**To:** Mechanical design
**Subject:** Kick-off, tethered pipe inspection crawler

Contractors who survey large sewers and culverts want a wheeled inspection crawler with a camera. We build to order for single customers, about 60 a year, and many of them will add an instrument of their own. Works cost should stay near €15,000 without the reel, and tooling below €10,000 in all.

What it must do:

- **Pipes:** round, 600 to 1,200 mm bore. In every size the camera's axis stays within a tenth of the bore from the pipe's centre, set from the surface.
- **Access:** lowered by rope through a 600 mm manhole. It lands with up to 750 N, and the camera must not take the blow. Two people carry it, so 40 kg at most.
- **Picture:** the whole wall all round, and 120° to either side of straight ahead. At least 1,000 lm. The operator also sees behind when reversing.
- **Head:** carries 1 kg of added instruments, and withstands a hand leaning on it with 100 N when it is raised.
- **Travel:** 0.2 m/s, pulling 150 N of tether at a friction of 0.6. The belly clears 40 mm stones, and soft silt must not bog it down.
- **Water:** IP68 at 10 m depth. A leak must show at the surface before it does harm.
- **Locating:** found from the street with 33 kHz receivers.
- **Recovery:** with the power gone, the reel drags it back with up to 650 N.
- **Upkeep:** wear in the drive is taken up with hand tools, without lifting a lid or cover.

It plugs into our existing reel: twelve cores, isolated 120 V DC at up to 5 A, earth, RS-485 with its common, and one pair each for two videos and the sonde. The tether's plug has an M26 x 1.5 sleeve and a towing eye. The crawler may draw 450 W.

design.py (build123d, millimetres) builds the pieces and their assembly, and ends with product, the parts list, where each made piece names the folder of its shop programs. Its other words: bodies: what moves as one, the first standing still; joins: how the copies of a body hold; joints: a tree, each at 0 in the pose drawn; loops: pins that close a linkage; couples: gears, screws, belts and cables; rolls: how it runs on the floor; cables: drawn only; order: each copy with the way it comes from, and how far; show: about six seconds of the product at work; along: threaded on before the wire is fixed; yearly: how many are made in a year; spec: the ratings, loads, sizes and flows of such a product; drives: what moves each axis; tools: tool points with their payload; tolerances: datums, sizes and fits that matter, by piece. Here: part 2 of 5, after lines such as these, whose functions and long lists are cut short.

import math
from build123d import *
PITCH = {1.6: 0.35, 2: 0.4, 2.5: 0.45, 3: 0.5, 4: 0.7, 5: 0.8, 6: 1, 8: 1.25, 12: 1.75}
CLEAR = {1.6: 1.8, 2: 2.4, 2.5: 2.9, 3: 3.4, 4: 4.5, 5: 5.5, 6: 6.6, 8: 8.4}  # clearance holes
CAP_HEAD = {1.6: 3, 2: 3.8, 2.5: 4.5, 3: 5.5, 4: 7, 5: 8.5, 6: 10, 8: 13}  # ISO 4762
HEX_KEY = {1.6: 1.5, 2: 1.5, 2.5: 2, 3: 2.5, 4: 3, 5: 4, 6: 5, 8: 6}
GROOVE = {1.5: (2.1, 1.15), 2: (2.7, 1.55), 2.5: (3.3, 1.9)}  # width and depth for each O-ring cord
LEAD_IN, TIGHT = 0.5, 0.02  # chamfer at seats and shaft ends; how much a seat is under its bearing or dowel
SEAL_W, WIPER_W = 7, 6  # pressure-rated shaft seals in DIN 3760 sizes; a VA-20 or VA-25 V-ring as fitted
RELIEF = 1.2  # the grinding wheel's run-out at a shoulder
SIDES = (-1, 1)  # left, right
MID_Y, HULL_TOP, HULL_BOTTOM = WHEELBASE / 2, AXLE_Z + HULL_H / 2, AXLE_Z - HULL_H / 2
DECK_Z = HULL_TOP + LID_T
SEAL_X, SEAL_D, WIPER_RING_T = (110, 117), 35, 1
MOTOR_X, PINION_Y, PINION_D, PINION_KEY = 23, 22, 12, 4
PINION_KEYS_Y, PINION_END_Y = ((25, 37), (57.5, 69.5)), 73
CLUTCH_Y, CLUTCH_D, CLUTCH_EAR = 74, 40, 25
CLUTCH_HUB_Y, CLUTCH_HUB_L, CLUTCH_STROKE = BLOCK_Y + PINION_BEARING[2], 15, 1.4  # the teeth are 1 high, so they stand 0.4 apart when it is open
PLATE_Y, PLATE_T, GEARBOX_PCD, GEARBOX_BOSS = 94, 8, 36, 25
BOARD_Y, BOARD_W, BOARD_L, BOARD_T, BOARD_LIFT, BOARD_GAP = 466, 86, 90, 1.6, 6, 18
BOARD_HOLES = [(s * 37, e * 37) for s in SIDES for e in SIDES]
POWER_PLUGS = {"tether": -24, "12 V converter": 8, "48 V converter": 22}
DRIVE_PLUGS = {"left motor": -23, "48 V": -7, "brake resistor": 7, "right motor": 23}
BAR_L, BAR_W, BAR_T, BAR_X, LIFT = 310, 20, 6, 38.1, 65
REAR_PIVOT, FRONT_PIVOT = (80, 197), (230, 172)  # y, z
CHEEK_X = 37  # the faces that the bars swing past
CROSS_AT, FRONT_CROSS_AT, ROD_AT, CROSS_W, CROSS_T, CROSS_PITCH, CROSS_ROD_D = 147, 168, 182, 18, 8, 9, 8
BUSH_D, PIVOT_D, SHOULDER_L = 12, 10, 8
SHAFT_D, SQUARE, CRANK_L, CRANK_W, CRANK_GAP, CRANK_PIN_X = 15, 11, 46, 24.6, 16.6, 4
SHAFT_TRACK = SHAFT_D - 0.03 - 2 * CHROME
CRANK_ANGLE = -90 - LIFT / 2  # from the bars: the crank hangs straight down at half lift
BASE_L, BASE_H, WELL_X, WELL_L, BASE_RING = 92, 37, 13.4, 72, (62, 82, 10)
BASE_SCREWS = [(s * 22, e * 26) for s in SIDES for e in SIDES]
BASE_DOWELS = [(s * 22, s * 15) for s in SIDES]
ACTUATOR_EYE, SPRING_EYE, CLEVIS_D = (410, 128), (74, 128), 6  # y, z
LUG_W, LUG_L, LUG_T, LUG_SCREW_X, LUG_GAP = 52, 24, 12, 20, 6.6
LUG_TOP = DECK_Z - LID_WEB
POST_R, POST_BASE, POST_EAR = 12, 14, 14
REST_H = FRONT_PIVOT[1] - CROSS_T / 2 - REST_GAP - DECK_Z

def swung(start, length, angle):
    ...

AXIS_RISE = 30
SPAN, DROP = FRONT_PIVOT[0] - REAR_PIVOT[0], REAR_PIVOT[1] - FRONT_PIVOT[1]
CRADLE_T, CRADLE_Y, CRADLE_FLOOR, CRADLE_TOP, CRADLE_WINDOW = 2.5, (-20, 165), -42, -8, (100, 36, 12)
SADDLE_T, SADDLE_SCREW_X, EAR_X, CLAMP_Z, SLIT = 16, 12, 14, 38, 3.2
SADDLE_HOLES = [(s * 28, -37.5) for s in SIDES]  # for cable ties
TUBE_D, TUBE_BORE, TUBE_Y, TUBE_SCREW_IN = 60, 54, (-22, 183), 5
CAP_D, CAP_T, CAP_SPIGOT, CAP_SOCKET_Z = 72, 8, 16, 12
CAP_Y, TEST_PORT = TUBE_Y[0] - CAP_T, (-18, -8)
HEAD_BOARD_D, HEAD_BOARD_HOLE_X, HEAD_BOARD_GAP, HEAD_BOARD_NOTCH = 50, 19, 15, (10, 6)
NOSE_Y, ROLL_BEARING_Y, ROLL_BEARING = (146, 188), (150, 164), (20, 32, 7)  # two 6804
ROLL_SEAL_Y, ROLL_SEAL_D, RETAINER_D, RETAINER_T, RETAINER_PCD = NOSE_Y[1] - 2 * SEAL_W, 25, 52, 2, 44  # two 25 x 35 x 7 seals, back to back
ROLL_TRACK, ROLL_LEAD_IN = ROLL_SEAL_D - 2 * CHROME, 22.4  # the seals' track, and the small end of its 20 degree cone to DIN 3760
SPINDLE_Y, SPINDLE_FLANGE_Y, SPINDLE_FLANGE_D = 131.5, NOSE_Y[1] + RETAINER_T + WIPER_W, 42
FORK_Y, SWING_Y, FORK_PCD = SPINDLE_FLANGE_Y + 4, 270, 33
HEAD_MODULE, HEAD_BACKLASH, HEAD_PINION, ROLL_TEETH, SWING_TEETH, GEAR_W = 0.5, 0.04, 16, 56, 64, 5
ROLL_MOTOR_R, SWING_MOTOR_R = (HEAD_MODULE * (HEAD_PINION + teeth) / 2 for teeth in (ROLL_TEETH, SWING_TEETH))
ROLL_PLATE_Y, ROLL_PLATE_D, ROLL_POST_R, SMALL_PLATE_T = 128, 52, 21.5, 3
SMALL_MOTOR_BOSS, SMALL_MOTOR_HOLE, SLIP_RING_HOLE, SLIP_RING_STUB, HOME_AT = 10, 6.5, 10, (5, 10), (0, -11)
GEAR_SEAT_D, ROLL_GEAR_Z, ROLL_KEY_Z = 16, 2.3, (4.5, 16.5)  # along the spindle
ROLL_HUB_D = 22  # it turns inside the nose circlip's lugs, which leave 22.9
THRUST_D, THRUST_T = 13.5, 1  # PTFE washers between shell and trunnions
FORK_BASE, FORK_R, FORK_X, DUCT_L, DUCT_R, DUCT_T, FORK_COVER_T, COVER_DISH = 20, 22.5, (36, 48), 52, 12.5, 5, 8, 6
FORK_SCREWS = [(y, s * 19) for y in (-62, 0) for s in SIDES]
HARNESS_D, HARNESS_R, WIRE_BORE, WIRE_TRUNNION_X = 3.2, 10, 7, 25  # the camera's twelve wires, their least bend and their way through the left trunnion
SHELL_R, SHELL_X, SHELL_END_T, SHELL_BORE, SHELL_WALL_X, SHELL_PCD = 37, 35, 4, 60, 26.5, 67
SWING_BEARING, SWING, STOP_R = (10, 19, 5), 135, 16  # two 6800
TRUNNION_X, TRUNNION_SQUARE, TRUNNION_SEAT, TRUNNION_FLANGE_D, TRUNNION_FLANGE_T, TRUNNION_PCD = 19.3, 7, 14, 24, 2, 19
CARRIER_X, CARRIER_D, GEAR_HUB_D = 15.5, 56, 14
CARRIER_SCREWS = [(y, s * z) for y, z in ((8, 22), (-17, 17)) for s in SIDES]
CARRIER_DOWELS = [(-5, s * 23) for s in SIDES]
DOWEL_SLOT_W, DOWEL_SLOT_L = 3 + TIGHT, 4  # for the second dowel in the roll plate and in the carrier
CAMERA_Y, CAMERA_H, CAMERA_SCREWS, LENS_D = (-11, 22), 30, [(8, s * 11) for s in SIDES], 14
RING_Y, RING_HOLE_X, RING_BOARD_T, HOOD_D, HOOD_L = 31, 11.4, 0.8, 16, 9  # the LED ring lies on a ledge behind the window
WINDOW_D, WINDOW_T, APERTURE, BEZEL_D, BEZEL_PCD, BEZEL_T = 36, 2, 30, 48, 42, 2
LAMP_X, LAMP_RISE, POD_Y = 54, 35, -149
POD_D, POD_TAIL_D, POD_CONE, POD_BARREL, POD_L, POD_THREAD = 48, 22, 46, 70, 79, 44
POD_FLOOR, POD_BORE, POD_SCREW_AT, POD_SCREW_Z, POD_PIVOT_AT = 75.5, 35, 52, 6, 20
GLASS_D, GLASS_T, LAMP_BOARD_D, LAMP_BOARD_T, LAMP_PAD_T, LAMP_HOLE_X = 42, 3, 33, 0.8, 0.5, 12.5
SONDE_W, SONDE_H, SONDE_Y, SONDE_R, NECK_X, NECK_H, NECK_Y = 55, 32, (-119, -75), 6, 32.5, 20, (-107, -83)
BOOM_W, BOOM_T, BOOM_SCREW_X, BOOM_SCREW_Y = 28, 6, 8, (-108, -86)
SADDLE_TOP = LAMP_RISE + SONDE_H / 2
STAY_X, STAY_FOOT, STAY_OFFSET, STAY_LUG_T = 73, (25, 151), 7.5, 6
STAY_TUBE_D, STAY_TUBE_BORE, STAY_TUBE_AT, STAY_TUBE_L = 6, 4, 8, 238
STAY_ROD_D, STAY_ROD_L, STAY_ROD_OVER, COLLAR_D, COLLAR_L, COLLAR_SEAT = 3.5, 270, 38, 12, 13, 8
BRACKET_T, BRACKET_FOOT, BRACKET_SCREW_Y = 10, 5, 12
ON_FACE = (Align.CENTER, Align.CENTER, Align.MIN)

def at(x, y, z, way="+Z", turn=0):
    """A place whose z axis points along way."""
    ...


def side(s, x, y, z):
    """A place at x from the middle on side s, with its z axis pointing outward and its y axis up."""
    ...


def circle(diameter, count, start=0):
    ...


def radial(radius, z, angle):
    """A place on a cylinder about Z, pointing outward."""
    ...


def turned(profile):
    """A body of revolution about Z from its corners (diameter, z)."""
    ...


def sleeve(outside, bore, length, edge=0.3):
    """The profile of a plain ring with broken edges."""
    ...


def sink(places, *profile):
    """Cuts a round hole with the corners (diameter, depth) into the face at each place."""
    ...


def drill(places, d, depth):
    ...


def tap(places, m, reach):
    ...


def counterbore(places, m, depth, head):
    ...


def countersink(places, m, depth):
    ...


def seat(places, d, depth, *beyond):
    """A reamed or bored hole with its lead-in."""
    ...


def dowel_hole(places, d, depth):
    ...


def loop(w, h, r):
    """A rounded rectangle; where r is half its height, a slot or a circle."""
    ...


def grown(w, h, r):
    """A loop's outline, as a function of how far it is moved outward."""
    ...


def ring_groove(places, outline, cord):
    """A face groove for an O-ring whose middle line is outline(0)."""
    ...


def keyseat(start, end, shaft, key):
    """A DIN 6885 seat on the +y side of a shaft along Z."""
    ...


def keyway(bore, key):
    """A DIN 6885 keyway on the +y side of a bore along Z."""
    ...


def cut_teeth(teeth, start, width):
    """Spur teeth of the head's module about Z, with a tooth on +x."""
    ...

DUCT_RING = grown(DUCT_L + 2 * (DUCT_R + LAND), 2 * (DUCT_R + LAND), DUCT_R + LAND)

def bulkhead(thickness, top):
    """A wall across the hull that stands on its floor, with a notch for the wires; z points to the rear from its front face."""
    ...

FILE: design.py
def make_motor_plate():
    with BuildPart() as plate:
        add(bulkhead(PLATE_T, 30))
        with BuildSketch():  # the gas spring passes here
            with Locations((0, 30)):
                RectangleRounded(18, 23, 5)
        extrude(amount=PLATE_T, mode=Mode.SUBTRACT)
        seat([at(s * MOTOR_X, 0, 0, "-Z") for s in SIDES], GEARBOX_BOSS + 0.05, PLATE_T)
        counterbore([at(s * MOTOR_X + x, y, PLATE_T) for s in SIDES for x, y in circle(GEARBOX_PCD, 4, 45)], 4, PLATE_T, 4.2)
        drill([at(s * MOTOR_X, e * CLUTCH_EAR, PLATE_T) for s in SIDES for e in SIDES], 3, PLATE_T)  # M3 for the clutches
    return plate.part


def pinion_shaft_profile():
    """z = 0 is the underside of its head; the groove takes a DIN 471 12 circlip, which holds the clutch's hub against the bearing."""
    tight, slide = PINION_D + 0.01, PINION_D - 0.03
    hub, clip, end = (y - PINION_Y for y in (CLUTCH_HUB_Y, CLUTCH_HUB_Y + CLUTCH_HUB_L, PINION_END_Y))
    return [(0, -2.5), (14, -2.5), (15, -2), (15, 0), (tight, 0), (tight, hub - 2), (slide, hub - 1), (slide, clip), (11.5, clip), (11.5, clip + 1.1), (slide, clip + 1.1),
            (slide, end - 0.2), (slide - 0.4, end), (0, end)]


def make_pinion_shaft():
    with BuildPart() as shaft:
        add(turned(pinion_shaft_profile()))
        for start, end in PINION_KEYS_Y:
            keyseat(start - PINION_Y, end - PINION_Y, PINION_D, PINION_KEY)
    return shaft.part


def board(outline, holes, m, thickness=BOARD_T):
    with BuildPart() as card:
        with BuildSketch():
            add(outline)
            with Locations(*holes):
                Circle((m + 0.2) / 2, mode=Mode.SUBTRACT)
        extrude(amount=thickness)
    return card.part


BOARD_CORNER, PEG_D, MICRO_FIT_PEG, MINI_FIT_PEG, RING_BOARD = 9, 3, 5.2, 7.1, (29.6, HOOD_D + 0.4)


def make_control_board():
    return board(loop(BOARD_W, BOARD_L, BOARD_CORNER), BOARD_HOLES, 3)


def socket_board(inset, *plugs):
    """With a hole for the peg of each Molex socket, at inset from the rear edge."""
    with BuildPart() as card:
        add(make_control_board())
        drill([at(x, inset - BOARD_L / 2, BOARD_T) for x in plugs], PEG_D, BOARD_T)
    return card.part


def make_power_board():
    return socket_board(MINI_FIT_PEG, POWER_PLUGS["tether"])


def make_drive_board():
    return socket_board(MICRO_FIT_PEG, DRIVE_PLUGS["left motor"], DRIVE_PLUGS["right motor"])


def make_head_board():
    """The rear cap's leads pass through its notch."""
    width, depth = HEAD_BOARD_NOTCH
    return board(Circle(HEAD_BOARD_D / 2) - Pos(0, HEAD_BOARD_D / 2) * loop(width, 2 * depth, 2), [(s * HEAD_BOARD_HOLE_X, 0) for s in SIDES], 3)


def lamp_disc(thickness):
    return board(Circle(LAMP_BOARD_D / 2) - Circle(2.5), [(s * LAMP_HOLE_X, 0) for s in SIDES], 2.5, thickness)


def make_lamp_board():
    return lamp_disc(LAMP_BOARD_T)


def make_lamp_pad():
    """It takes the board's heat to the pod and insulates the vias"""
    return lamp_disc(LAMP_PAD_T)


def make_ring_board():
    """Its lead comes through the third hole."""
    return board(Circle(RING_BOARD[0] / 2) - Circle(RING_BOARD[1] / 2), [(-RING_HOLE_X, 0), (RING_HOLE_X, 0), (0, RING_HOLE_X)], 2, RING_BOARD_T)


# ======== Lift

ROCK_SEAL_T = 2 * SEAL_W + 0.3


def make_lift_base():
    """The sealed housing of the rock shaft; its origin lies on the deck under the shaft."""
    rise = FRONT_PIVOT[1] - DECK_Z
    with BuildPart() as base:
        with BuildSketch(Plane.YZ) as outline:
            Polygon((-BASE_L / 2, 0), (BASE_L / 2, 0), (BASE_L / 2, BASE_H), (-BASE_L / 2, BASE_H), align=None)
            fillet(outline.vertices().group_by(Axis.Y)[-1], 14)
        extrude(amount=CHEEK_X, both=True)
        with BuildSketch():
            RectangleRounded(2 * WELL_X, WELL_L, 6)
        extrude(amount=rise + 13.5, mode=Mode.SUBTRACT)
        ring_groove([at(0, 0, 0, "-Z")], grown(*BASE_RING), 2)
        seat([side(s, CHEEK_X, 0, rise) for s in SIDES], 26, ROCK_SEAL_T, (17, ROCK_SEAL_T), (17, CHEEK_X))  # two 15 x 26 seals, back to back, and a 15 x 17 bush
        tap([at(x, y, 0, "-Z") for x, y in BASE_SCREWS], 5, 10)
        dowel_hole([at(x, y, 0, "-Z") for x, y in BASE_DOWELS], 5.05, 7)
    return base.part


def rock_shaft_profile(stock=0):
    """stock: what is left on the diameter for grinding."""
    d, tip, end = SHAFT_TRACK + stock, SHAFT_D - 2, BAR_X + BAR_T - 0.3
    cone = (d - tip) / 2 / math.tan(math.radians(30))  # the seals' lead-in
    return [(0, -end), (tip, -end), (d, cone - end), (d, end - cone), (tip, end), (0, end)]


def make_rock_shaft():
    """About Z, with x along the bars."""
    end = BAR_X + BAR_T - 0.3
    with BuildPart() as shaft:
        add(turned(rock_shaft_profile()))
        with BuildSketch(Plane.XY.offset(BAR_X), Plane.XY.offset(-end)):
            Circle(SHAFT_D)
            Rectangle(SQUARE - 0.04, SQUARE - 0.04, mode=Mode.SUBTRACT)
        extrude(amount=end - BAR_X, mode=Mode.SUBTRACT)
        tap([at(0, 0, end), at(0, 0, -end, "-Z")], 6, 10.5)
        drill([radial(SHAFT_D / 2, s * CRANK_PIN_X, CRANK_ANGLE) for s in SIDES], 5 - TIGHT, SHAFT_D)  # reamed together with the crank
    return shaft.part


CRANK_HUB_R, CRANK_EYE_R = 12.5, 8


def make_crank():
    """A forked arm along +x, about Z."""
    lean = math.degrees(math.acos((CRANK_HUB_R - CRANK_EYE_R) / CRANK_L))
    with BuildPart() as crank:
        with BuildSketch():
            Circle(CRANK_HUB_R)
            with Locations((CRANK_L, 0)):
                Circle(CRANK_EYE_R)
            Polygon(swung((0, 0), CRANK_HUB_R, -lean), swung((CRANK_L, 0), CRANK_EYE_R, -lean), swung((CRANK_L, 0), CRANK_EYE_R, lean), swung((0, 0), CRANK_HUB_R, lean), align=None)
        extrude(amount=CRANK_W / 2, both=True)
        with Locations((CRANK_HUB_R + 1.5, 0, 0)):
            Box(CRANK_L, 3 * CRANK_HUB_R, CRANK_GAP, align=(Align.MIN, Align.CENTER, Align.CENTER), mode=Mode.SUBTRACT)
        seat([at(0, 0, CRANK_W / 2)], SHAFT_D, CRANK_W)
        seat([at(CRANK_L, 0, CRANK_W / 2)], CLEVIS_D, CRANK_W)
        drill([at(-CRANK_HUB_R, 0, s * CRANK_PIN_X, "-X") for s in SIDES], 5 - TIGHT, 3 * CRANK_HUB_R)
    return crank.part


def make_lug():
    """Hangs under the lid and takes the eye of the actuator or the gas spring; its origin is the pin's middle"""
    top = LUG_TOP - ACTUATOR_EYE[1]
    with BuildPart() as lug:
        with BuildSketch(Plane.XY.offset(top - LUG_T)):
            RectangleRounded(LUG_W, LUG_L, 3)
        extrude(amount=LUG_T)
        with BuildSketch(Plane.XY.offset(-7)):
            RectangleRounded(CRANK_W, LUG_L - 6, 3)
        extrude(amount=top - LUG_T + 7)
        with Locations((0, 0, 9)):
            Box(LUG_GAP, LUG_L, 16, align=(Align.CENTER, Align.CENTER, Align.MAX), mode=Mode.SUBTRACT)
        drill([at(CRANK_W / 2, 0, 0, "+X")], CLEVIS_D, CRANK_W)
        drill([at(s * LUG_SCREW_X, 0, top) for s in SIDES], CLEAR[5], LUG_T)
    return lug.part


CLEVIS_PIN = [(0, -2), (9, -2), (10, -1.5), (10, 0), (CLEVIS_D - 0.04, 0), (CLEVIS_D - 0.04, CRANK_W + 0.1), (5, CRANK_W + 0.1), (5, CRANK_W + 0.85),
              (CLEVIS_D - 0.04, CRANK_W + 0.85), (CLEVIS_D - 0.04, CRANK_W + 2.1), (5, CRANK_W + 2.6), (0, CRANK_W + 2.6)]  # grooved for a DIN 6799 5 clip


def make_clevis_pin():
    return turned(CLEVIS_PIN)


def make_pivot_post():
    """Carries the rear bars; its origin is the middle of their pivot."""
    deck, screws = DECK_Z - REAR_PIVOT[1], SPRING_EYE[0] - REAR_PIVOT[0]
    with BuildPart() as post:
        with BuildSketch(Plane.YZ):
            Polygon((screws - POST_R, deck), (POST_R, deck), (POST_R, 0), (-POST_R, 0), (screws - POST_R, deck + POST_BASE), align=None)
            Circle(POST_R)
        extrude(amount=CHEEK_X, both=True)
        with Locations((0, 0, deck + POST_BASE)):
            Box(2 * (CHEEK_X - POST_EAR), 4 * POST_R, -2 * deck, align=ON_FACE, mode=Mode.SUBTRACT)
        drill([at(CHEEK_X, 0, 0, "+X")], 8, 2 * CHEEK_X)  # M8
        tap([at(s * LUG_SCREW_X, screws, deck, "-Z") for s in SIDES], 5, 7)
    return post.part


def make_lift_rest():
    """The folded lift's solid stop"""
    with BuildPart() as rest:
        with BuildSketch():
            RectangleRounded(LUG_W + 4, LUG_L, 6)
        extrude(amount=REST_H)
        chamfer(rest.edges().group_by(Axis.Z)[-1], 1)
        tap([at(s * LUG_SCREW_X, 0, 0, "-Z") for s in SIDES], 5, 7)
    return rest.part


REAR_BAR_HOLES = [CROSS_AT - CROSS_PITCH / 2, CROSS_AT + CROSS_PITCH / 2, ROD_AT]
FRONT_BAR_HOLES = [FRONT_CROSS_AT - CROSS_PITCH / 2, FRONT_CROSS_AT + CROSS_PITCH / 2]


def lift_bar(bushes, screws):
    with BuildPart() as bar:
        with BuildSketch():
            with Locations((BAR_L / 2, 0)):
                SlotCenterToCenter(BAR_L, BAR_W)
        extrude(amount=BAR_T)
        drill([at(x, 0, BAR_T) for x in bushes], BUSH_D, BAR_T)
        drill([at(x, 0, BAR_T) for x in screws], CLEAR[4], BAR_T)
    return bar.part


def make_rear_bar():
    return lift_bar([0, BAR_L], REAR_BAR_HOLES)


def make_front_bar():
    with BuildPart() as bar:
        add(lift_bar([BAR_L], FRONT_BAR_HOLES))
        with BuildSketch() as boss:
            Circle(BAR_W / 2 + 1.5)
            Rectangle(2 * BAR_W, BAR_W, align=(Align.MIN, Align.CENTER))
            fillet(boss.vertices().group_by(Axis.X)[-2], BAR_W)
        extrude(amount=BAR_T)
        Box(SQUARE, SQUARE, BAR_T, align=ON_FACE, mode=Mode.SUBTRACT)
    return bar.part


def make_cross_piece():
    """Lies between two bars, along Z."""
    with BuildPart() as cross:
        Box(CROSS_W, CROSS_T, 2 * BAR_X)
        tap([at(e * CROSS_PITCH / 2, 0, s * BAR_X, "+Z" if s > 0 else "-Z") for s in SIDES for e in SIDES], 4, 10)
        drill([at(0, CROSS_T / 2, z, "+Y") for z in (-18, -6, 6, 18)], 5, CROSS_T)  # for cable ties
    return cross.part


CROSS_ROD = [(0, -BAR_X), (CROSS_ROD_D - 0.6, -BAR_X), (CROSS_ROD_D, 0.3 - BAR_X), (CROSS_ROD_D, BAR_X - 0.3), (CROSS_ROD_D - 0.6, BAR_X), (0, BAR_X)]


def make_cross_rod():
    with BuildPart() as rod:
        add(turned(CROSS_ROD))
        tap([at(0, 0, BAR_X), at(0, 0, -BAR_X, "-Z")], 4, 10)
    return rod.part


# ======== Cradle and camera

def make_cradle():
    """A bent channel; its origin lies on the camera's axis above the rear top pivot."""
    length, middle = CRADLE_Y[1] - CRADLE_Y[0], sum(CRADLE_Y) / 2
    with BuildPart() as cradle:
        with BuildSketch(Plane.XZ.offset(-CRADLE_Y[0])):
            with Locations((0, CRADLE_FLOOR - CRADLE_T)):
                RectangleRounded(2 * CHEEK_X, 100, 2 * CRADLE_T, align=(Align.CENTER, Align.MIN))
            with Locations((0, CRADLE_FLOOR)):
                RectangleRounded(2 * (CHEEK_X - CRADLE_T), 100, CRADLE_T, align=(Align.CENTER, Align.MIN), mode=Mode.SUBTRACT)
        extrude(amount=-length)
        with BuildSketch(Plane.YZ):
            with Locations((middle, CRADLE_TOP)):
                RectangleRounded(length, 100, 8, align=(Align.CENTER, Align.MAX))
            with Locations((SPAN / 2, 6 - AXIS_RISE)):
                SlotOverall(CRADLE_WINDOW[0], CRADLE_WINDOW[2], mode=Mode.SUBTRACT)
            with Locations((0, -AXIS_RISE)):
                Circle(CLEAR[8] / 2, mode=Mode.SUBTRACT)
        extrude(amount=CHEEK_X, both=True, mode=Mode.INTERSECT)
        with BuildSketch(Plane.XY.offset(CRADLE_FLOOR)):
            with Locations((0, SPAN / 2)):
                SlotOverall(*CRADLE_WINDOW[:2], rotation=90)
            with Locations(*[(s * SADDLE_SCREW_X, y) for s in SIDES for y in (0, SPAN)]):
                Circle(CLEAR[5] / 2)
        extrude(amount=-CRADLE_T, mode=Mode.SUBTRACT)
    return cradle.part


def make_saddle():
    """A slit clamp about Z for the camera tube; y is up."""
    half = CHEEK_X - CRADLE_T
    with BuildPart() as saddle:
        with BuildSketch() as outline:
            Circle(half)
            Rectangle(2 * half, -CRADLE_FLOOR, align=(Align.CENTER, Align.MAX))
            Rectangle(2 * EAR_X, SADDLE_TOP, align=(Align.CENTER, Align.MIN))
            chamfer(outline.vertices().group_by(Axis.Y)[0], CRADLE_T)
            fillet(outline.vertices().group_by(Axis.Y)[-2], 3)
            Circle(TUBE_D / 2 + 0.02, mode=Mode.SUBTRACT)
            Rectangle(SLIT, SADDLE_TOP, align=(Align.CENTER, Align.MIN), mode=Mode.SUBTRACT)
            with Locations(*SADDLE_HOLES):
                Circle(2.1, mode=Mode.SUBTRACT)
        extrude(amount=SADDLE_T / 2, both=True)
        sink([at(EAR_X, CLAMP_Z, 0, "+X")], (CLEAR[4], 0), (CLEAR[4], EAR_X), (4, EAR_X), (4, 2 * EAR_X))
        tap([at(s * BOOM_SCREW_X, SADDLE_TOP, 0, "+Y") for s in SIDES], 4, 6)
        tap([at(s * SADDLE_SCREW_X, CRADLE_FLOOR, 0, "-Y") for s in SIDES], 5, 7.5)
        tap([side(s, half, -AXIS_RISE, 0) for s in SIDES], 8, 10.5)
    return saddle.part


def make_pivot_block():
    """Takes the front bars under the cradle; its origin is the middle of their pivot"""
    top = DROP + AXIS_RISE + CRADLE_FLOOR - CRADLE_T
    with BuildPart() as block:
        with BuildSketch(Plane.YZ) as outline:
            with Locations((0, top)):
                Rectangle(24, top + 10, align=(Align.CENTER, Align.MAX))
            fillet(outline.vertices().group_by(Axis.Y)[0], 6)
        extrude(amount=CHEEK_X, both=True)
        tap([side(s, CHEEK_X, 0, 0) for s in SIDES], 8, 13)
        counterbore([at(s * SADDLE_SCREW_X, 0, -10, "-Z") for s in SIDES], 5, top + 10, top)
    return block.part


TUBE_L = TUBE_Y[1] - TUBE_Y[0]
TUBE_RAW, TUBE_SEAT = 53, 19  # its ends are bored for the O-rings
TUBE_MOUTH, TUBE_STEP = 55.5, 7.5  # the O-rings pass the screw holes untouched, and then meet a 20 degree lead-in
TUBE_END = [(TUBE_RAW, TUBE_SEAT + 1), (TUBE_BORE, TUBE_SEAT), (TUBE_BORE, TUBE_STEP + 2), (TUBE_MOUTH, TUBE_STEP), (TUBE_MOUTH, LEAD_IN),
            (TUBE_MOUTH + 2 * LEAD_IN, 0), (TUBE_D - 2 * LEAD_IN, 0), (TUBE_D, LEAD_IN)]
CAMERA_TUBE = [*TUBE_END, *[(d, TUBE_L - z) for d, z in TUBE_END[::-1]]]
PLUG_D, PLUG_GROOVE_D, PLUG_COLLAR_D = TUBE_BORE - 0.06, TUBE_BORE - 2 * GROOVE[2][1], TUBE_MOUTH - 0.1  # spigots in the tube


def tube_screws(radius, z):
    return [radial(radius, z, 45 + 90 * k) for k in range(4)]


def make_camera_tube():
    with BuildPart() as tube:
        add(turned(CAMERA_TUBE))
        drill(tube_screws(TUBE_D / 2, TUBE_SCREW_IN) + tube_screws(TUBE_D / 2, TUBE_L - TUBE_SCREW_IN), CLEAR[3], 5)
    return tube.part


CAP_L, CAP_RING_Z = CAP_T + CAP_SPIGOT, CAP_T + 12
REAR_CAP = [(0, 0), (CAP_D - 8, 0), (CAP_D - 6, 1), (CAP_D - 6, 2.5), (CAP_D - 2, 2.5), (CAP_D, 3.5), (CAP_D, CAP_T - 0.5), (CAP_D - 1, CAP_T),
            (PLUG_COLLAR_D, CAP_T), (PLUG_COLLAR_D, CAP_T + TUBE_STEP - 0.2), (PLUG_D, CAP_T + TUBE_STEP + 0.5),
            (PLUG_D, CAP_RING_Z - 1.35), (PLUG_GROOVE_D, CAP_RING_Z - 1.35), (PLUG_GROOVE_D, CAP_RING_Z + 1.35), (PLUG_D, CAP_RING_Z + 1.35),
            (PLUG_D, CAP_L - 1), (PLUG_D - 1, CAP_L), (0, CAP_L)]


def make_rear_cap():
    with BuildPart() as cap:
        add(turned(REAR_CAP))
        sink([at(0, s * CAP_SOCKET_Z, 0, "-Z") for s in SIDES], (16, 0), (16, 11), (14.5, 11), (14.5, CAP_L))  # M16 x 1.5 for M12 panel sockets
        sink([at(*TEST_PORT, 0, "-Z")], (5, 0), (5, 8), (4.2, 8), (4.2, CAP_L))  # M5 for the valve by which the closed head is tested and filled
        tap(tube_screws(PLUG_COLLAR_D / 2, CAP_T + TUBE_SCREW_IN), 3, 5.7)
        tap([at(s * HEAD_BOARD_HOLE_X, 0, CAP_L) for s in SIDES], 3, 6)
    return cap.part


NOSE_RING_Z, NOSE_TAIL_D = 23.5, TUBE_RAW - 1  # its inner end reaches into the tube's raw bore


def nose_profile():
    """z = 0 is its inner end; the groove in the bore takes a DIN 472 32 circlip."""
    bore, width = ROLL_BEARING[1] - TIGHT, ROLL_BEARING[2]
    plug, flange, end, clip, stop, seal = (y - NOSE_Y[0] for y in (TUBE_Y[1] - TUBE_SEAT + 1, TUBE_Y[1], NOSE_Y[1], ROLL_BEARING_Y[0], ROLL_BEARING_Y[1] + width, ROLL_SEAL_Y))
    return [(bore + 1, 0), (NOSE_TAIL_D - 1, 0), (NOSE_TAIL_D, 0.5), (NOSE_TAIL_D, plug - 1), (PLUG_D, plug + 1),
            (PLUG_D, NOSE_RING_Z - 1.35), (PLUG_GROOVE_D, NOSE_RING_Z - 1.35), (PLUG_GROOVE_D, NOSE_RING_Z + 1.35),
            (PLUG_D, NOSE_RING_Z + 1.35), (PLUG_D, flange - TUBE_STEP - 0.5), (PLUG_COLLAR_D, flange - TUBE_STEP + 0.2), (PLUG_COLLAR_D, flange),
            (TUBE_D - 1, flange), (TUBE_D, flange + 0.5), (TUBE_D, end - 2), (TUBE_D - 4, end),
            (SEAL_D + 1, end), (SEAL_D, end - 1), (SEAL_D, seal), (28, seal), (28, stop), (bore, stop), (bore, clip), (33.7, clip), (33.7, clip - 1.3), (bore, clip - 1.3), (bore, 0.5)]


ROLL_POSTS, ROLL_DOWELS = circle(2 * ROLL_POST_R, 3, -90), circle(2 * ROLL_POST_R, 2)


def make_nose():
    with BuildPart() as nose:
        add(turned(nose_profile()))
        tap(tube_screws(PLUG_COLLAR_D / 2, TUBE_Y[1] - NOSE_Y[0] - TUBE_SCREW_IN), 3, 5.7)
        tap([at(x, y, 0, "-Z") for x, y in ROLL_POSTS], 3, 6)
        dowel_hole([at(x, y, 0, "-Z") for x, y in ROLL_DOWELS], 3 - TIGHT, 6)
        tap([at(x, y, NOSE_Y[1] - NOSE_Y[0]) for x, y in circle(RETAINER_PCD, 4)], 2.5, 4)
    return nose.part


def make_seal_retainer():
    """Holds the roll seals in against the head's fill; the V-ring's lip runs on it"""
    with BuildPart() as retainer:
        with BuildSketch():
            Circle(RETAINER_D / 2)
            Circle(ROLL_SEAL_D / 2 + 1, mode=Mode.SUBTRACT)
            with Locations(*circle(RETAINER_PCD, 4)):
                Circle(CLEAR[2.5] / 2, mode=Mode.SUBTRACT)
        extrude(amount=RETAINER_T)
    return retainer.part


BEARING_SPACER = sleeve(ROLL_BEARING[1] - 0.1, 28, ROLL_BEARING_Y[1] - ROLL_BEARING_Y[0] - ROLL_BEARING[2])


def make_bearing_spacer():
    return turned(BEARING_SPACER)


def spindle_profile(stock=0):
    """The groove takes a DIN 471 16 circlip, which holds the head in the nose by way of the gear and the bearings. stock: what is left on the seals' track for grinding."""
    d, gear, track, rim = ROLL_BEARING[0] - 0.01, GEAR_SEAT_D - 0.02, ROLL_TRACK + stock, SPINDLE_FLANGE_D
    journal, shoulder, flange, face = (y - SPINDLE_Y for y in (ROLL_BEARING_Y[0] + 0.2, ROLL_BEARING_Y[1] + ROLL_BEARING[2], SPINDLE_FLANGE_Y, FORK_Y))
    cone = (track - ROLL_LEAD_IN) / 2 / math.tan(math.radians(20))
    return [(9, 0), (gear - 0.6, 0), (gear, 0.3), (gear, ROLL_GEAR_Z - 1.1), (15.2, ROLL_GEAR_Z - 1.1), (15.2, ROLL_GEAR_Z), (gear, ROLL_GEAR_Z), (gear, journal),
            (d - 1, journal), (d, journal + 0.5), (d, shoulder), (ROLL_LEAD_IN, shoulder), (track, shoulder + cone),
            (track, flange - RELIEF), (ROLL_SEAL_D - 0.5, flange - RELIEF), (ROLL_SEAL_D - 0.5, flange), (rim - 0.6, flange), (rim, flange + 0.3), (rim, face - 0.3), (rim - 0.6, face),
            (11.96, face), (11.96, face + 2.5), (11, face + 3), (9, face + 3), (8, face + 2.5), (8, 0.5)]


def make_spindle():
    with BuildPart() as spindle:
        add(turned(spindle_profile()))
        keyseat(*ROLL_KEY_Z, GEAR_SEAT_D, PINION_KEY)
        countersink([at(x, y, SPINDLE_FLANGE_Y - SPINDLE_Y, "-Z") for x, y in circle(FORK_PCD, 4, 45)], 3, FORK_Y - SPINDLE_FLANGE_Y)
        drill([radial(ROLL_BEARING[0] / 2, (sum(ROLL_BEARING_Y) + ROLL_BEARING[2]) / 2 - SPINDLE_Y, 0)], 2, ROLL_BEARING[0] / 2)  # lets the fill into fork and shell
    return spindle.part


def tip_diameter(teeth):
    return HEAD_MODULE * (teeth + 2)


ROLL_GEAR_L = ROLL_BEARING_Y[0] - SPINDLE_Y - ROLL_GEAR_Z
ROLL_GEAR = [(GEAR_SEAT_D + 0.6, 0), (tip_diameter(ROLL_TEETH), 0), (tip_diameter(ROLL_TEETH), GEAR_W), (ROLL_HUB_D, GEAR_W), (ROLL_HUB_D, ROLL_GEAR_L - 0.2), (ROLL_HUB_D - 0.4, ROLL_GEAR_L),
             (GEAR_SEAT_D + 0.6, ROLL_GEAR_L), (GEAR_SEAT_D, ROLL_GEAR_L - 0.3), (GEAR_SEAT_D, 0.3)]


def make_roll_gear():
    with BuildPart() as gear:
        add(turned(ROLL_GEAR))
        cut_teeth(ROLL_TEETH, 0, GEAR_W)
        keyway(GEAR_SEAT_D, PINION_KEY)
        drill([at(*HOME_AT, 0, "-Z")], 3.1, 2)  # the home switch's magnet
    return gear.part


def dowel_pair(first, second):
    """Locates a motor's plate: a reamed hole, and a slot that points at it. The slot lies across the gears' line of centres."""
    width, angle = DOWEL_SLOT_W, math.degrees(math.atan2(second[1] - first[1], second[0] - first[0]))
    drill([at(*first, SMALL_PLATE_T)], width, SMALL_PLATE_T)
    extrude(at(*second, 0, turn=angle) * loop(DOWEL_SLOT_L, width, width / 2), amount=SMALL_PLATE_T, dir=(0, 0, 1), mode=Mode.SUBTRACT)

def make_roll_plate():
    """Carries the roll motor, the home switch and the slip ring"""
    with BuildPart() as plate:
        Cylinder(ROLL_PLATE_D / 2, SMALL_PLATE_T, align=ON_FACE)
        drill([at(0, 0, SMALL_PLATE_T)], 9, SMALL_PLATE_T)
        drill([at(0, ROLL_MOTOR_R, SMALL_PLATE_T)], SMALL_MOTOR_BOSS, SMALL_PLATE_T)
        drill([at(s * SMALL_MOTOR_HOLE, ROLL_MOTOR_R, SMALL_PLATE_T) for s in SIDES], CLEAR[1.6], SMALL_PLATE_T)
        drill([at(s * SLIP_RING_HOLE, 0, SMALL_PLATE_T) for s in SIDES], 2.5, SMALL_PLATE_T)  # M2.5
        drill([at(x, y, SMALL_PLATE_T) for x, y in ROLL_POSTS], CLEAR[3], SMALL_PLATE_T)
        dowel_pair(*ROLL_DOWELS)
        drill([at(*HOME_AT, SMALL_PLATE_T)], 5, SMALL_PLATE_T)  # M5 x 0.5
    return plate.part


FORK_BACK, FORK_CROSS_Y = FORK_Y - SWING_Y, -DUCT_L - 6


def cheek_outline():
    with BuildSketch() as outline:
        Circle(FORK_R)
        Rectangle(-FORK_BACK, 2 * FORK_R, align=(Align.MAX, Align.CENTER))
        fillet(outline.vertices().group_by(Axis.X)[0], 3)
    return outline.sketch


def make_fork():
    """Its origin is where the roll and swing axes cross; the wires run under the left cheek's cover"""
    inner, outer = FORK_X
    with BuildPart() as fork:
        with BuildSketch(Plane.YZ):
            add(cheek_outline())
        extrude(amount=outer, both=True)
        with BuildSketch():
            with Locations((0, FORK_BACK + FORK_BASE)):
                RectangleRounded(2 * inner, -2 * FORK_BACK, 6.5, align=(Align.CENTER, Align.MIN))
        extrude(amount=FORK_R, both=True, mode=Mode.SUBTRACT)
        with BuildSketch(Plane.YZ.offset(outer - DUCT_T), Plane.YZ.offset(-outer)):
            with Locations((-DUCT_L / 2, 0)):
                SlotCenterToCenter(DUCT_L, 2 * DUCT_R)
        extrude(amount=DUCT_T, mode=Mode.SUBTRACT)
        ring_groove([side(s, outer, -DUCT_L / 2, 0) for s in SIDES], DUCT_RING, 1.5)
        seat([side(s, outer - DUCT_T, 0, 0) for s in SIDES], TRUNNION_SEAT, outer - DUCT_T - inner)
        tap([side(s, outer - DUCT_T, y, z) for s in SIDES for y, z in circle(TRUNNION_PCD, 2, 90)], 2.5, 4)
        tap([side(s, outer, y, z) for s in SIDES for y, z in FORK_SCREWS], 2.5, 4)
        drill([side(-1, outer - DUCT_T, -STOP_R, 0)], 3 - TIGHT, outer - DUCT_T - inner)
        drill([side(-1, outer - DUCT_T, FORK_CROSS_Y, 0)], 11, outer - DUCT_T)  # the harness's plug turns this corner
        back = at(0, FORK_BACK, 0, "-Y")
        sink([back], (15.8, 0), (15.8, GROOVE[1.5][1]), (12, GROOVE[1.5][1]), (12, FORK_BASE - 2))
        tap([back * Pos(spot) for spot in circle(FORK_PCD, 4, 45)], 3, 6)
    return fork.part


def make_fork_cover():
    """Dished, so that the harness has room to bend under it; the same piece fits left and right"""
    with BuildPart() as cover:
        with BuildSketch():
            add(cheek_outline())
        extrude(amount=FORK_COVER_T)
        chamfer(cover.edges().group_by(Axis.Z)[-1], 1)
        with BuildSketch():
            with Locations((-DUCT_L / 2, 0)):
                SlotCenterToCenter(DUCT_L, 2 * DUCT_R)
        extrude(amount=COVER_DISH, mode=Mode.SUBTRACT)
        drill([at(x, y, FORK_COVER_T) for x, y in FORK_SCREWS], CLEAR[2.5], FORK_COVER_T)
    return cover.part


# From a side wall's inner face: the bearing, which stays dry, and a lip; the O-ring's gland opens outward
SWING_SEAT_D = SWING_BEARING[1] + 0.03  # the thin rings are set in with medium retaining compound
SWING_SEAT = [(SWING_BEARING[1] + 2 * LEAD_IN, 0), (SWING_SEAT_D, LEAD_IN), (SWING_SEAT_D, SWING_BEARING[2]), (15, SWING_BEARING[2]), (15, SWING_BEARING[2] + 0.3),
              (10.2, SWING_BEARING[2] + 0.3), (10.2, SHELL_X - SHELL_WALL_X - GROOVE[1.5][0])]
SWING_GLAND = 12.6


def make_shell():
    """The camera's housing about the swing axis, X; it looks along +y and is open on the right."""
    body = SHELL_X - SHELL_END_T
    with BuildPart() as shell:
        with BuildSketch(Plane.YZ) as outline:
            Circle(SHELL_R)
            Rectangle(SHELL_R, 2 * SHELL_R, align=(Align.MIN, Align.CENTER))
            fillet(outline.vertices().group_by(Axis.X)[-1], 12)
        extrude(amount=body, both=True)
        with Locations(side(-1, body, 0, 0)):
            Cylinder(SHELL_R - 1, SHELL_END_T, align=ON_FACE)
        seat([side(1, body, 0, 0)], SHELL_BORE, body + SHELL_WALL_X)
        sink([side(1, -SHELL_WALL_X, 0, 0)], *SWING_SEAT)
        drill([side(-1, SHELL_X, 0, 0)], SWING_GLAND, GROOVE[1.5][0])
        with BuildSketch(Plane.YZ.offset(-SHELL_X)):  # the stop pin's groove
            Circle(STOP_R + 1.8)
            Circle(STOP_R - 1.8, mode=Mode.SUBTRACT)
            Polygon((0, 0), *[swung((0, 0), 2 * STOP_R, s * (179 - SWING)) for s in SIDES], align=None, mode=Mode.SUBTRACT)
            with Locations(*[swung((0, 0), STOP_R, s * (179 - SWING)) for s in SIDES]):
                Circle(1.8)
        extrude(amount=2.5, mode=Mode.SUBTRACT)
        tap([side(1, body, y, z) for y, z in circle(SHELL_PCD, 4, 45)], 2.5, 6)
        front, gland, ledge = at(0, SHELL_R, 0, "+Y"), WINDOW_T + GROOVE[1.5][1], SHELL_R - RING_Y
        sink([front], (WINDOW_D + 0.2, 0), (WINDOW_D + 0.2, WINDOW_T), (APERTURE + 4.4, WINDOW_T), (APERTURE + 4.4, gland), (APERTURE, gland), (APERTURE, ledge),
             (HOOD_D + 1, ledge), (HOOD_D + 1, SHELL_R / 2))
        drill([at(0, RING_Y, s * RING_HOLE_X, "+Y") for s in SIDES], 2, ledge)  # M2
        drill([at(-RING_HOLE_X, RING_Y, 0, "+Y")], 3, ledge)  # the ring's lead
        tap([front * Pos(spot) for spot in circle(BEZEL_PCD, 4, 45)], 2.5, 4)
    return shell.part


SHELL_COVER_L, COVER_RING_Z = SHELL_X - SHELL_WALL_X, -SHELL_END_T - 2.2
SHELL_COVER = [(2 * SHELL_R - 1, 0), (2 * SHELL_R, -0.5), (2 * SHELL_R, -SHELL_END_T), (SHELL_BORE - 0.06, -SHELL_END_T), (SHELL_BORE - 0.06, COVER_RING_Z + 1.05),
               (SHELL_BORE - 2.3, COVER_RING_Z + 1.05), (SHELL_BORE - 2.3, COVER_RING_Z - 1.05), (SHELL_BORE - 0.06, COVER_RING_Z - 1.05),
               (SHELL_BORE - 0.06, 0.4 - SHELL_COVER_L), (SHELL_BORE - 0.8, -SHELL_COVER_L), *[(d, depth - SHELL_COVER_L) for d, depth in SWING_SEAT],
               (SWING_GLAND, -GROOVE[1.5][0]), (SWING_GLAND, 0)]


def make_shell_cover():
    """Its origin lies on its outer face; the carrier stands on its inner one."""
    with BuildPart() as cover:
        add(turned(SHELL_COVER))
        countersink([at(x, y, 0) for x, y in circle(SHELL_PCD, 4, 45)], 2.5, SHELL_END_T)
        tap([at(x, y, -SHELL_COVER_L, "-Z") for x, y in CARRIER_SCREWS], 3, 5)
        dowel_hole([at(x, y, -SHELL_COVER_L, "-Z") for x, y in CARRIER_DOWELS], 3 - TIGHT, 5)
    return cover.part


def make_carrier():
    """Carries the camera block and the swing motor"""
    with BuildPart() as plate:
        Cylinder(CARRIER_D / 2, SMALL_PLATE_T, align=ON_FACE)
        drill([at(0, 0, SMALL_PLATE_T)], GEAR_HUB_D + 0.5, SMALL_PLATE_T)
        drill([at(-SWING_MOTOR_R, 0, SMALL_PLATE_T)], SMALL_MOTOR_BOSS, SMALL_PLATE_T)
        drill([at(-SWING_MOTOR_R, s * SMALL_MOTOR_HOLE, SMALL_PLATE_T) for s in SIDES], CLEAR[1.6], SMALL_PLATE_T)
        drill([at(x, y, SMALL_PLATE_T) for x, y in CAMERA_SCREWS], CLEAR[2], SMALL_PLATE_T)
        drill([at(x, y, SMALL_PLATE_T) for x, y in CARRIER_SCREWS], CLEAR[3], SMALL_PLATE_T)
        dowel_pair(*CARRIER_DOWELS)
    return plate.part


SWING_GEAR_X, SWING_HUB_L = SHELL_WALL_X - 0.6 - GEAR_W, 5
SWING_GEAR = [(TRUNNION_SQUARE, -SWING_HUB_L), (GEAR_HUB_D - 1, -SWING_HUB_L), (GEAR_HUB_D, 0.5 - SWING_HUB_L), (GEAR_HUB_D, 0), (tip_diameter(SWING_TEETH), 0),
              (tip_diameter(SWING_TEETH), GEAR_W), (TRUNNION_SQUARE, GEAR_W)]


def make_swing_gear():
    """Stands still on the right trunnion's square; the swing motor walks round it."""
    with BuildPart() as gear:
        add(turned(SWING_GEAR))
        cut_teeth(SWING_TEETH, 0, GEAR_W)
        Box(TRUNNION_SQUARE, TRUNNION_SQUARE, 4 * GEAR_W, mode=Mode.SUBTRACT)
    return gear.part


TRUNNION_SQUARE_L, TRUNNION_FLANGE_X = SWING_GEAR_X + GEAR_W - TRUNNION_X, FORK_X[1] - DUCT_T
TRUNNION_RING_X = (FORK_X[0] + TRUNNION_FLANGE_X) / 2


def trunnion_profile(start, cone, bore, mouth):
    """z = 0 lies at start from the middle. A cone leads the shell's O-ring and bearing on; the bore is flared at both ends."""
    d, seated, root = SWING_BEARING[0] - 0.01, TRUNNION_SEAT - 0.03, TRUNNION_SEAT - 2 * GROOVE[1.5][1]
    shoulder, groove, flange = (x - start for x in (SHELL_X + THRUST_T + 0.05, TRUNNION_RING_X, TRUNNION_FLANGE_X))
    head = flange + TRUNNION_FLANGE_T
    tip = [(7.6, 0), (8.6, 0.5), (8.6, cone)] if cone else [(8.6, 0)]
    return [(bore + 0.8, 0), *tip, (d, cone + 1.2), (d, shoulder), (seated - 0.6, shoulder), (seated, shoulder + 0.3),
            (seated, groove - 1.05), (root, groove - 1.05), (root, groove + 1.05), (seated, groove + 1.05), (seated, flange),
            (TRUNNION_FLANGE_D, flange), (TRUNNION_FLANGE_D, head), (mouth, head), (bore, head - (mouth - bore) / 2), (bore, 0.4)]


TRUNNION, WIRE_TRUNNION = trunnion_profile(TRUNNION_X, TRUNNION_SQUARE_L, 4, 6), trunnion_profile(WIRE_TRUNNION_X, 0, WIRE_BORE, 10)


def flanged_pin(profile):
    """Screwed into a cheek; its two screws jack it out by the tapped holes."""
    head = max(z for d, z in profile)
    with BuildPart() as pin:
        add(turned(profile))
        drill([at(x, y, head) for x, y in circle(TRUNNION_PCD, 2, 90)], CLEAR[2.5], TRUNNION_FLANGE_T)
        drill([at(x, y, head) for x, y in circle(TRUNNION_PCD, 2)], 2.5, TRUNNION_FLANGE_T)  # M2.5
    return pin.part


def make_trunnion():
    """The right one, whose square holds the swing gear still"""
    with BuildPart() as trunnion:
        add(flanged_pin(TRUNNION))
        with BuildSketch():
            Circle(SWING_BEARING[0])
            Rectangle(TRUNNION_SQUARE - 0.04, TRUNNION_SQUARE - 0.04, mode=Mode.SUBTRACT)
        extrude(amount=TRUNNION_SQUARE_L, mode=Mode.SUBTRACT)
    return trunnion.part


def make_wire_trunnion():
    """The left one, reamed for a plastic bush: the harness passes with its plug on, and has room to bend behind it"""
    return flanged_pin(WIRE_TRUNNION)


def make_window_bezel():
    with BuildPart() as bezel:
        with BuildSketch():
            Circle(BEZEL_D / 2)
            Circle(APERTURE / 2, mode=Mode.SUBTRACT)
            with Locations(*circle(BEZEL_PCD, 4, 45)):
                Circle(CLEAR[2.5] / 2, mode=Mode.SUBTRACT)
        extrude(amount=BEZEL_T)
    return bezel.part


# ======== Lamps, sonde block and stays

def make_boom():
    """Reaches back from the rear saddle."""
    start, end = SONDE_Y[0] + 3, SADDLE_T / 2
    with BuildPart() as boom:
        with BuildSketch():
            with Locations((0, (start + end) / 2)):
                RectangleRounded(BOOM_W, end - start, 3)
            with Locations(*[(s * BOOM_SCREW_X, y) for s in SIDES for y in (*BOOM_SCREW_Y, 0)]):
                Circle(CLEAR[4] / 2, mode=Mode.SUBTRACT)
        extrude(amount=BOOM_T)
    return boom.part


def make_sonde_block():
    """Plastic, so that the sonde's field gets out; its origin lies at lamp height, above the rear top pivot."""
    with BuildPart() as block:
        with BuildSketch(Plane.XZ.offset(-SONDE_Y[0])):
            RectangleRounded(SONDE_W, SONDE_H, SONDE_R)
        extrude(amount=SONDE_Y[0] - SONDE_Y[1])
        with BuildSketch(Plane.XZ.offset(-NECK_Y[0])) as necks:
            RectangleRounded(SONDE_W, SONDE_H, SONDE_R)
            Rectangle(2 * NECK_X, NECK_H)
            fillet([v for v in necks.vertices() if abs(abs(v.X) - SONDE_W / 2) < 0.01], 4.5)
        extrude(amount=NECK_Y[0] - NECK_Y[1])
        tap([side(s, NECK_X, POD_Y + POD_SCREW_AT, e * POD_SCREW_Z) for s in SIDES for e in SIDES], 4, 10)
        tap([at(s * BOOM_SCREW_X, y, SONDE_H / 2) for s in SIDES for y in BOOM_SCREW_Y], 4, 10)
        tap([at(0, SONDE_Y[1], 0, "+Y")], 12, 24)  # the sonde
    return block.part


POD_FACE = POD_L + GROOVE[1.5][1]  # the glass floats on its O-ring
POD_SCREW_SEAT = 45 - 10 - (LAMP_X - NECK_X)  # an M4 x 45 enters the block by 10
POD = [(12, 0), (POD_TAIL_D - 1, 0), (POD_TAIL_D + 0.3, 0.5), (POD_D, POD_CONE), (POD_D, POD_BARREL), (POD_THREAD - 1.6, POD_BARREL), (POD_THREAD - 1.6, POD_BARREL + 2),
       (POD_THREAD, POD_BARREL + 2.8), (POD_THREAD, POD_L - 0.8), (POD_THREAD - 1.6, POD_L), (38, POD_L), (38, POD_FACE - 0.3), (POD_BORE, POD_FACE - 0.3), (POD_BORE, POD_FLOOR),
       (5, POD_FLOOR), (5, 11.5), (10.5, 11.5), (10.5, 8.5), (12, 8.5)]  # M12 x 1.5 for the gland; M44 x 1 for the bezel


def make_lamp_pod():
    """A solid heat sink that holds the lamp board close behind the glass; +x is its outer side."""
    with BuildPart() as pod:
        add(turned(POD))
        with Locations((NECK_X - LAMP_X, 0, POD_CONE)):
            Box(POD_D, POD_D, 2 * (POD_BARREL - POD_CONE), align=(Align.MAX, Align.CENTER, Align.CENTER), mode=Mode.SUBTRACT)
        pivot = STAY_X - STAY_LUG_T / 2 - LAMP_X
        drill([at(POD_D / 2, 0, POD_PIVOT_AT, "+X")], 16, POD_D / 2 - pivot)
        tap([at(pivot, 0, POD_PIVOT_AT, "+X")], 4, 8)
        counterbore([at(POD_D / 2, s * POD_SCREW_Z, POD_SCREW_AT, "+X") for s in SIDES], 4, POD_D, POD_D / 2 - POD_SCREW_SEAT)
        tap([at(0, s * LAMP_HOLE_X, POD_FLOOR) for s in SIDES], 2.5, 6 - LAMP_BOARD_T - LAMP_PAD_T)
    return pod.part


BEZEL_SEAT = POD_FACE + GLASS_T - POD_BARREL
LAMP_BEZEL = [(POD_THREAD + 0.6, 0), (POD_D - 0.6, 0), (POD_D, 0.3), (POD_D, BEZEL_SEAT + 0.5), (POD_D - 3, BEZEL_SEAT + 2), (POD_BORE + 3, BEZEL_SEAT + 2), (POD_BORE + 1, BEZEL_SEAT + 1),
              (POD_BORE + 1, BEZEL_SEAT), (GLASS_D + 0.3, BEZEL_SEAT), (GLASS_D + 0.3, 11), (POD_THREAD + 0.4, 11), (POD_THREAD + 0.4, 9), (POD_THREAD, 9), (POD_THREAD, 0.3)]


def make_lamp_bezel():
    return turned(LAMP_BEZEL)


def make_stay_bracket():
    """Stands on a chain cover; its origin is the middle of its foot, and y is up."""
    rise = STAY_FOOT[1] - HULL_TOP
    with BuildPart() as bracket:
        with BuildSketch() as outline:
            Rectangle(2 * BRACKET_SCREW_Y + 12, BRACKET_FOOT, align=(Align.CENTER, Align.MIN))
            Rectangle(11, rise, align=(Align.CENTER, Align.MIN))
            with Locations((0, rise)):
                Circle(5.5)
            fillet(outline.vertices().group_by(Axis.Y)[1].sort_by(Axis.X)[1:3], 2.5)
        extrude(amount=BRACKET_T / 2, both=True)
        drill([at(0, rise, BRACKET_T / 2)], 4, BRACKET_T)  # M4
        drill([at(s * BRACKET_SCREW_Y, 0, 0, "-Y") for s in SIDES], CLEAR[4], BRACKET_FOOT)
    return bracket.part


STAY_EYE = [(0, -5), (8, -5), (10, -4), (10, STAY_TUBE_AT - 2), (STAY_TUBE_D, STAY_TUBE_AT), (STAY_TUBE_BORE - 0.15, STAY_TUBE_AT), (STAY_TUBE_BORE - 0.15, STAY_TUBE_AT + 7.5),
            (3, STAY_TUBE_AT + 8), (0, STAY_TUBE_AT + 8)]


def make_stay_eye():
    """Silver-soldered by torch into the foot of a stay's tube."""
    with BuildPart() as eye:
        add(turned(STAY_EYE))
        Box(STAY_LUG_T - 0.2, 12, 4 * STAY_TUBE_AT + 2, mode=Mode.INTERSECT)
        drill([at(STAY_LUG_T / 2, 0, 0, "+X")], 5.05, STAY_LUG_T)
    return eye.part


def make_stay_tube():
    with BuildPart() as tube:
        with BuildSketch():
            Circle(STAY_TUBE_D / 2)
            Circle(STAY_TUBE_BORE / 2, mode=Mode.SUBTRACT)
        extrude(amount=STAY_TUBE_L)
    return tube.part


def make_stay_rod():
    with BuildPart() as rod:
        Cylinder(STAY_ROD_D / 2, STAY_ROD_L, align=ON_FACE)
    return rod.part


STAY_COLLAR = [(STAY_TUBE_D + 0.7, 0), (COLLAR_D - 4, 0), (COLLAR_D, 2), (COLLAR_D, COLLAR_L - 4), (STAY_TUBE_D + 0.5, COLLAR_L), (STAY_ROD_D + 0.1, COLLAR_L),
               (STAY_ROD_D + 0.1, COLLAR_SEAT), (STAY_TUBE_D + 0.1, COLLAR_SEAT), (STAY_TUBE_D + 0.1, 0.3)]
COLLAR_SCREW_Z = 5


def make_stay_collar():
    """Guides the rod and wipes it."""
    with BuildPart() as collar:
        add(turned(STAY_COLLAR))
        drill([radial(COLLAR_D / 2, COLLAR_SCREW_Z, 0)], 3, COLLAR_D / 2)  # M3 set screw
    return collar.part


def make_stay_swivel():
    """Grips the rod, which runs along Z, and turns on a pod's side."""
    with BuildPart() as swivel:
        with BuildSketch(Plane.YZ):
            with Locations((STAY_OFFSET / 2 - 0.5, 0)):
                RectangleRounded(STAY_OFFSET + 11, 10, 2)
        extrude(amount=STAY_LUG_T / 2 - 0.1, both=True)
        drill([at(STAY_LUG_T / 2, STAY_OFFSET, 0, "+X")], 5.05, STAY_LUG_T)
        drill([at(0, 0, 5)], STAY_ROD_D + 0.1, 10)
        drill([at(0, -6, 0, "-Y")], 3, 6)  # M3 set screw
    return swivel.part


# ======== Bought parts, to their outside sizes

def keyed(body, top, key, depth):
    """A screw with its hexagon socket."""
    with BuildPart() as screw:
        add(turned(body))
        with BuildSketch(Plane.XY.offset(top)):
            RegularPolygon(key / 2, 6, major_radius=False)
        extrude(amount=-depth, mode=Mode.SUBTRACT)
    return screw.part


def shank(m, length, start=0):
    return [(0, -length), (0.77 * m, -length), (m, 0.12 * m - length), (m, start)]


def cap_screw(m, length):
    return keyed([*shank(m, length), (CAP_HEAD[m], 0), (CAP_HEAD[m], 0.9 * m), (0.9 * CAP_HEAD[m], m), (0, m)], m, HEX_KEY[m], 0.55 * m)


def button_screw(m, length):
    return keyed([*shank(m, length), (1.9 * m, 0), (1.9 * m, 0.1 * m), (1.6 * m, 0.33 * m), (0.8 * m, 0.55 * m), (0, 0.55 * m)], 0.55 * m, 0.62 * m, 0.35 * m)


def flat_screw(m, length):
    return keyed([*shank(m, length, -0.62 * m), (2.24 * m, 0), (0, 0)], 0, 0.62 * m, 0.4 * m)


def set_screw(m, length):
    return keyed([*shank(m, length), (0, 0)], 0, m / 2, m / 2)


def shoulder_screw(d, length, m, thread, head, height):
    neck = 2.2 * PITCH[m]
    return keyed([*shank(m, thread, -neck), (0.78 * m, -neck), (0.78 * m, 0), (d - 0.02, 0), (d - 0.02, length), (head, length),
                  (head, length + height - 0.6), (head - 1.2, length + height), (0, length + height)], length + height, d / 2, 0.55 * height)


def ring(outside, bore, length):
    return turned([(bore, 0), (outside, 0), (outside, length), (bore, length)])


def dowel(d, length):
    return turned([(0, 0), (0.8 * d, 0), (d, 0.1 * d), (d, length - 0.1 * d), (0.8 * d, length), (0, length)])


def bearing_rings(bore, outside, width):
    """Inner and outer ring."""
    split = bore + 0.32 * (outside - bore)
    return turned(sleeve(split, bore, width)), turned(sleeve(outside, split + 0.2, width))


def o_ring(bore, cord):
    with BuildPart() as part:
        Torus((bore + cord) / 2, cord / 2)
    return part.part


def laid_ring(outline, cord):
    """An O-ring laid along outline(0)."""
    path = outline(0).wire()
    with BuildPart() as part:
        with BuildSketch(Plane(path @ 0, z_dir=path % 0)):
            Circle(cord / 2)
        sweep(path=path)
    return part.part


def shaft_seal(d, outside):
    """Its open side faces +z."""
    return turned([(d + 3, 0), (outside - 1, 0), (outside, 0.7), (outside, SEAL_W - 0.7), (outside - 1, SEAL_W), (outside - 4, SEAL_W), (outside - 4, 2),
                   (d + 4.2, 2), (d + 4.2, SEAL_W - 0.4), (d + 3.2, SEAL_W - 0.4), (d, 0.72 * SEAL_W), (d + 3, 2)])


def wiper(d, stretch):
    """A V-ring of type VA, stretched onto a shaft of d: 7.5 wide when free, with a body of 4.7 and a section 4 high. Its lip lies on z = 0."""
    body, bore = WIPER_W - 4.7, d - stretch
    return turned([(bore, WIPER_W), (bore, body), (d + 2, body), (d + 7.4, 0), (d + 8, 0.6), (d + 3, body + 1), (d + 8, body + 1), (d + 6.5, WIPER_W)])
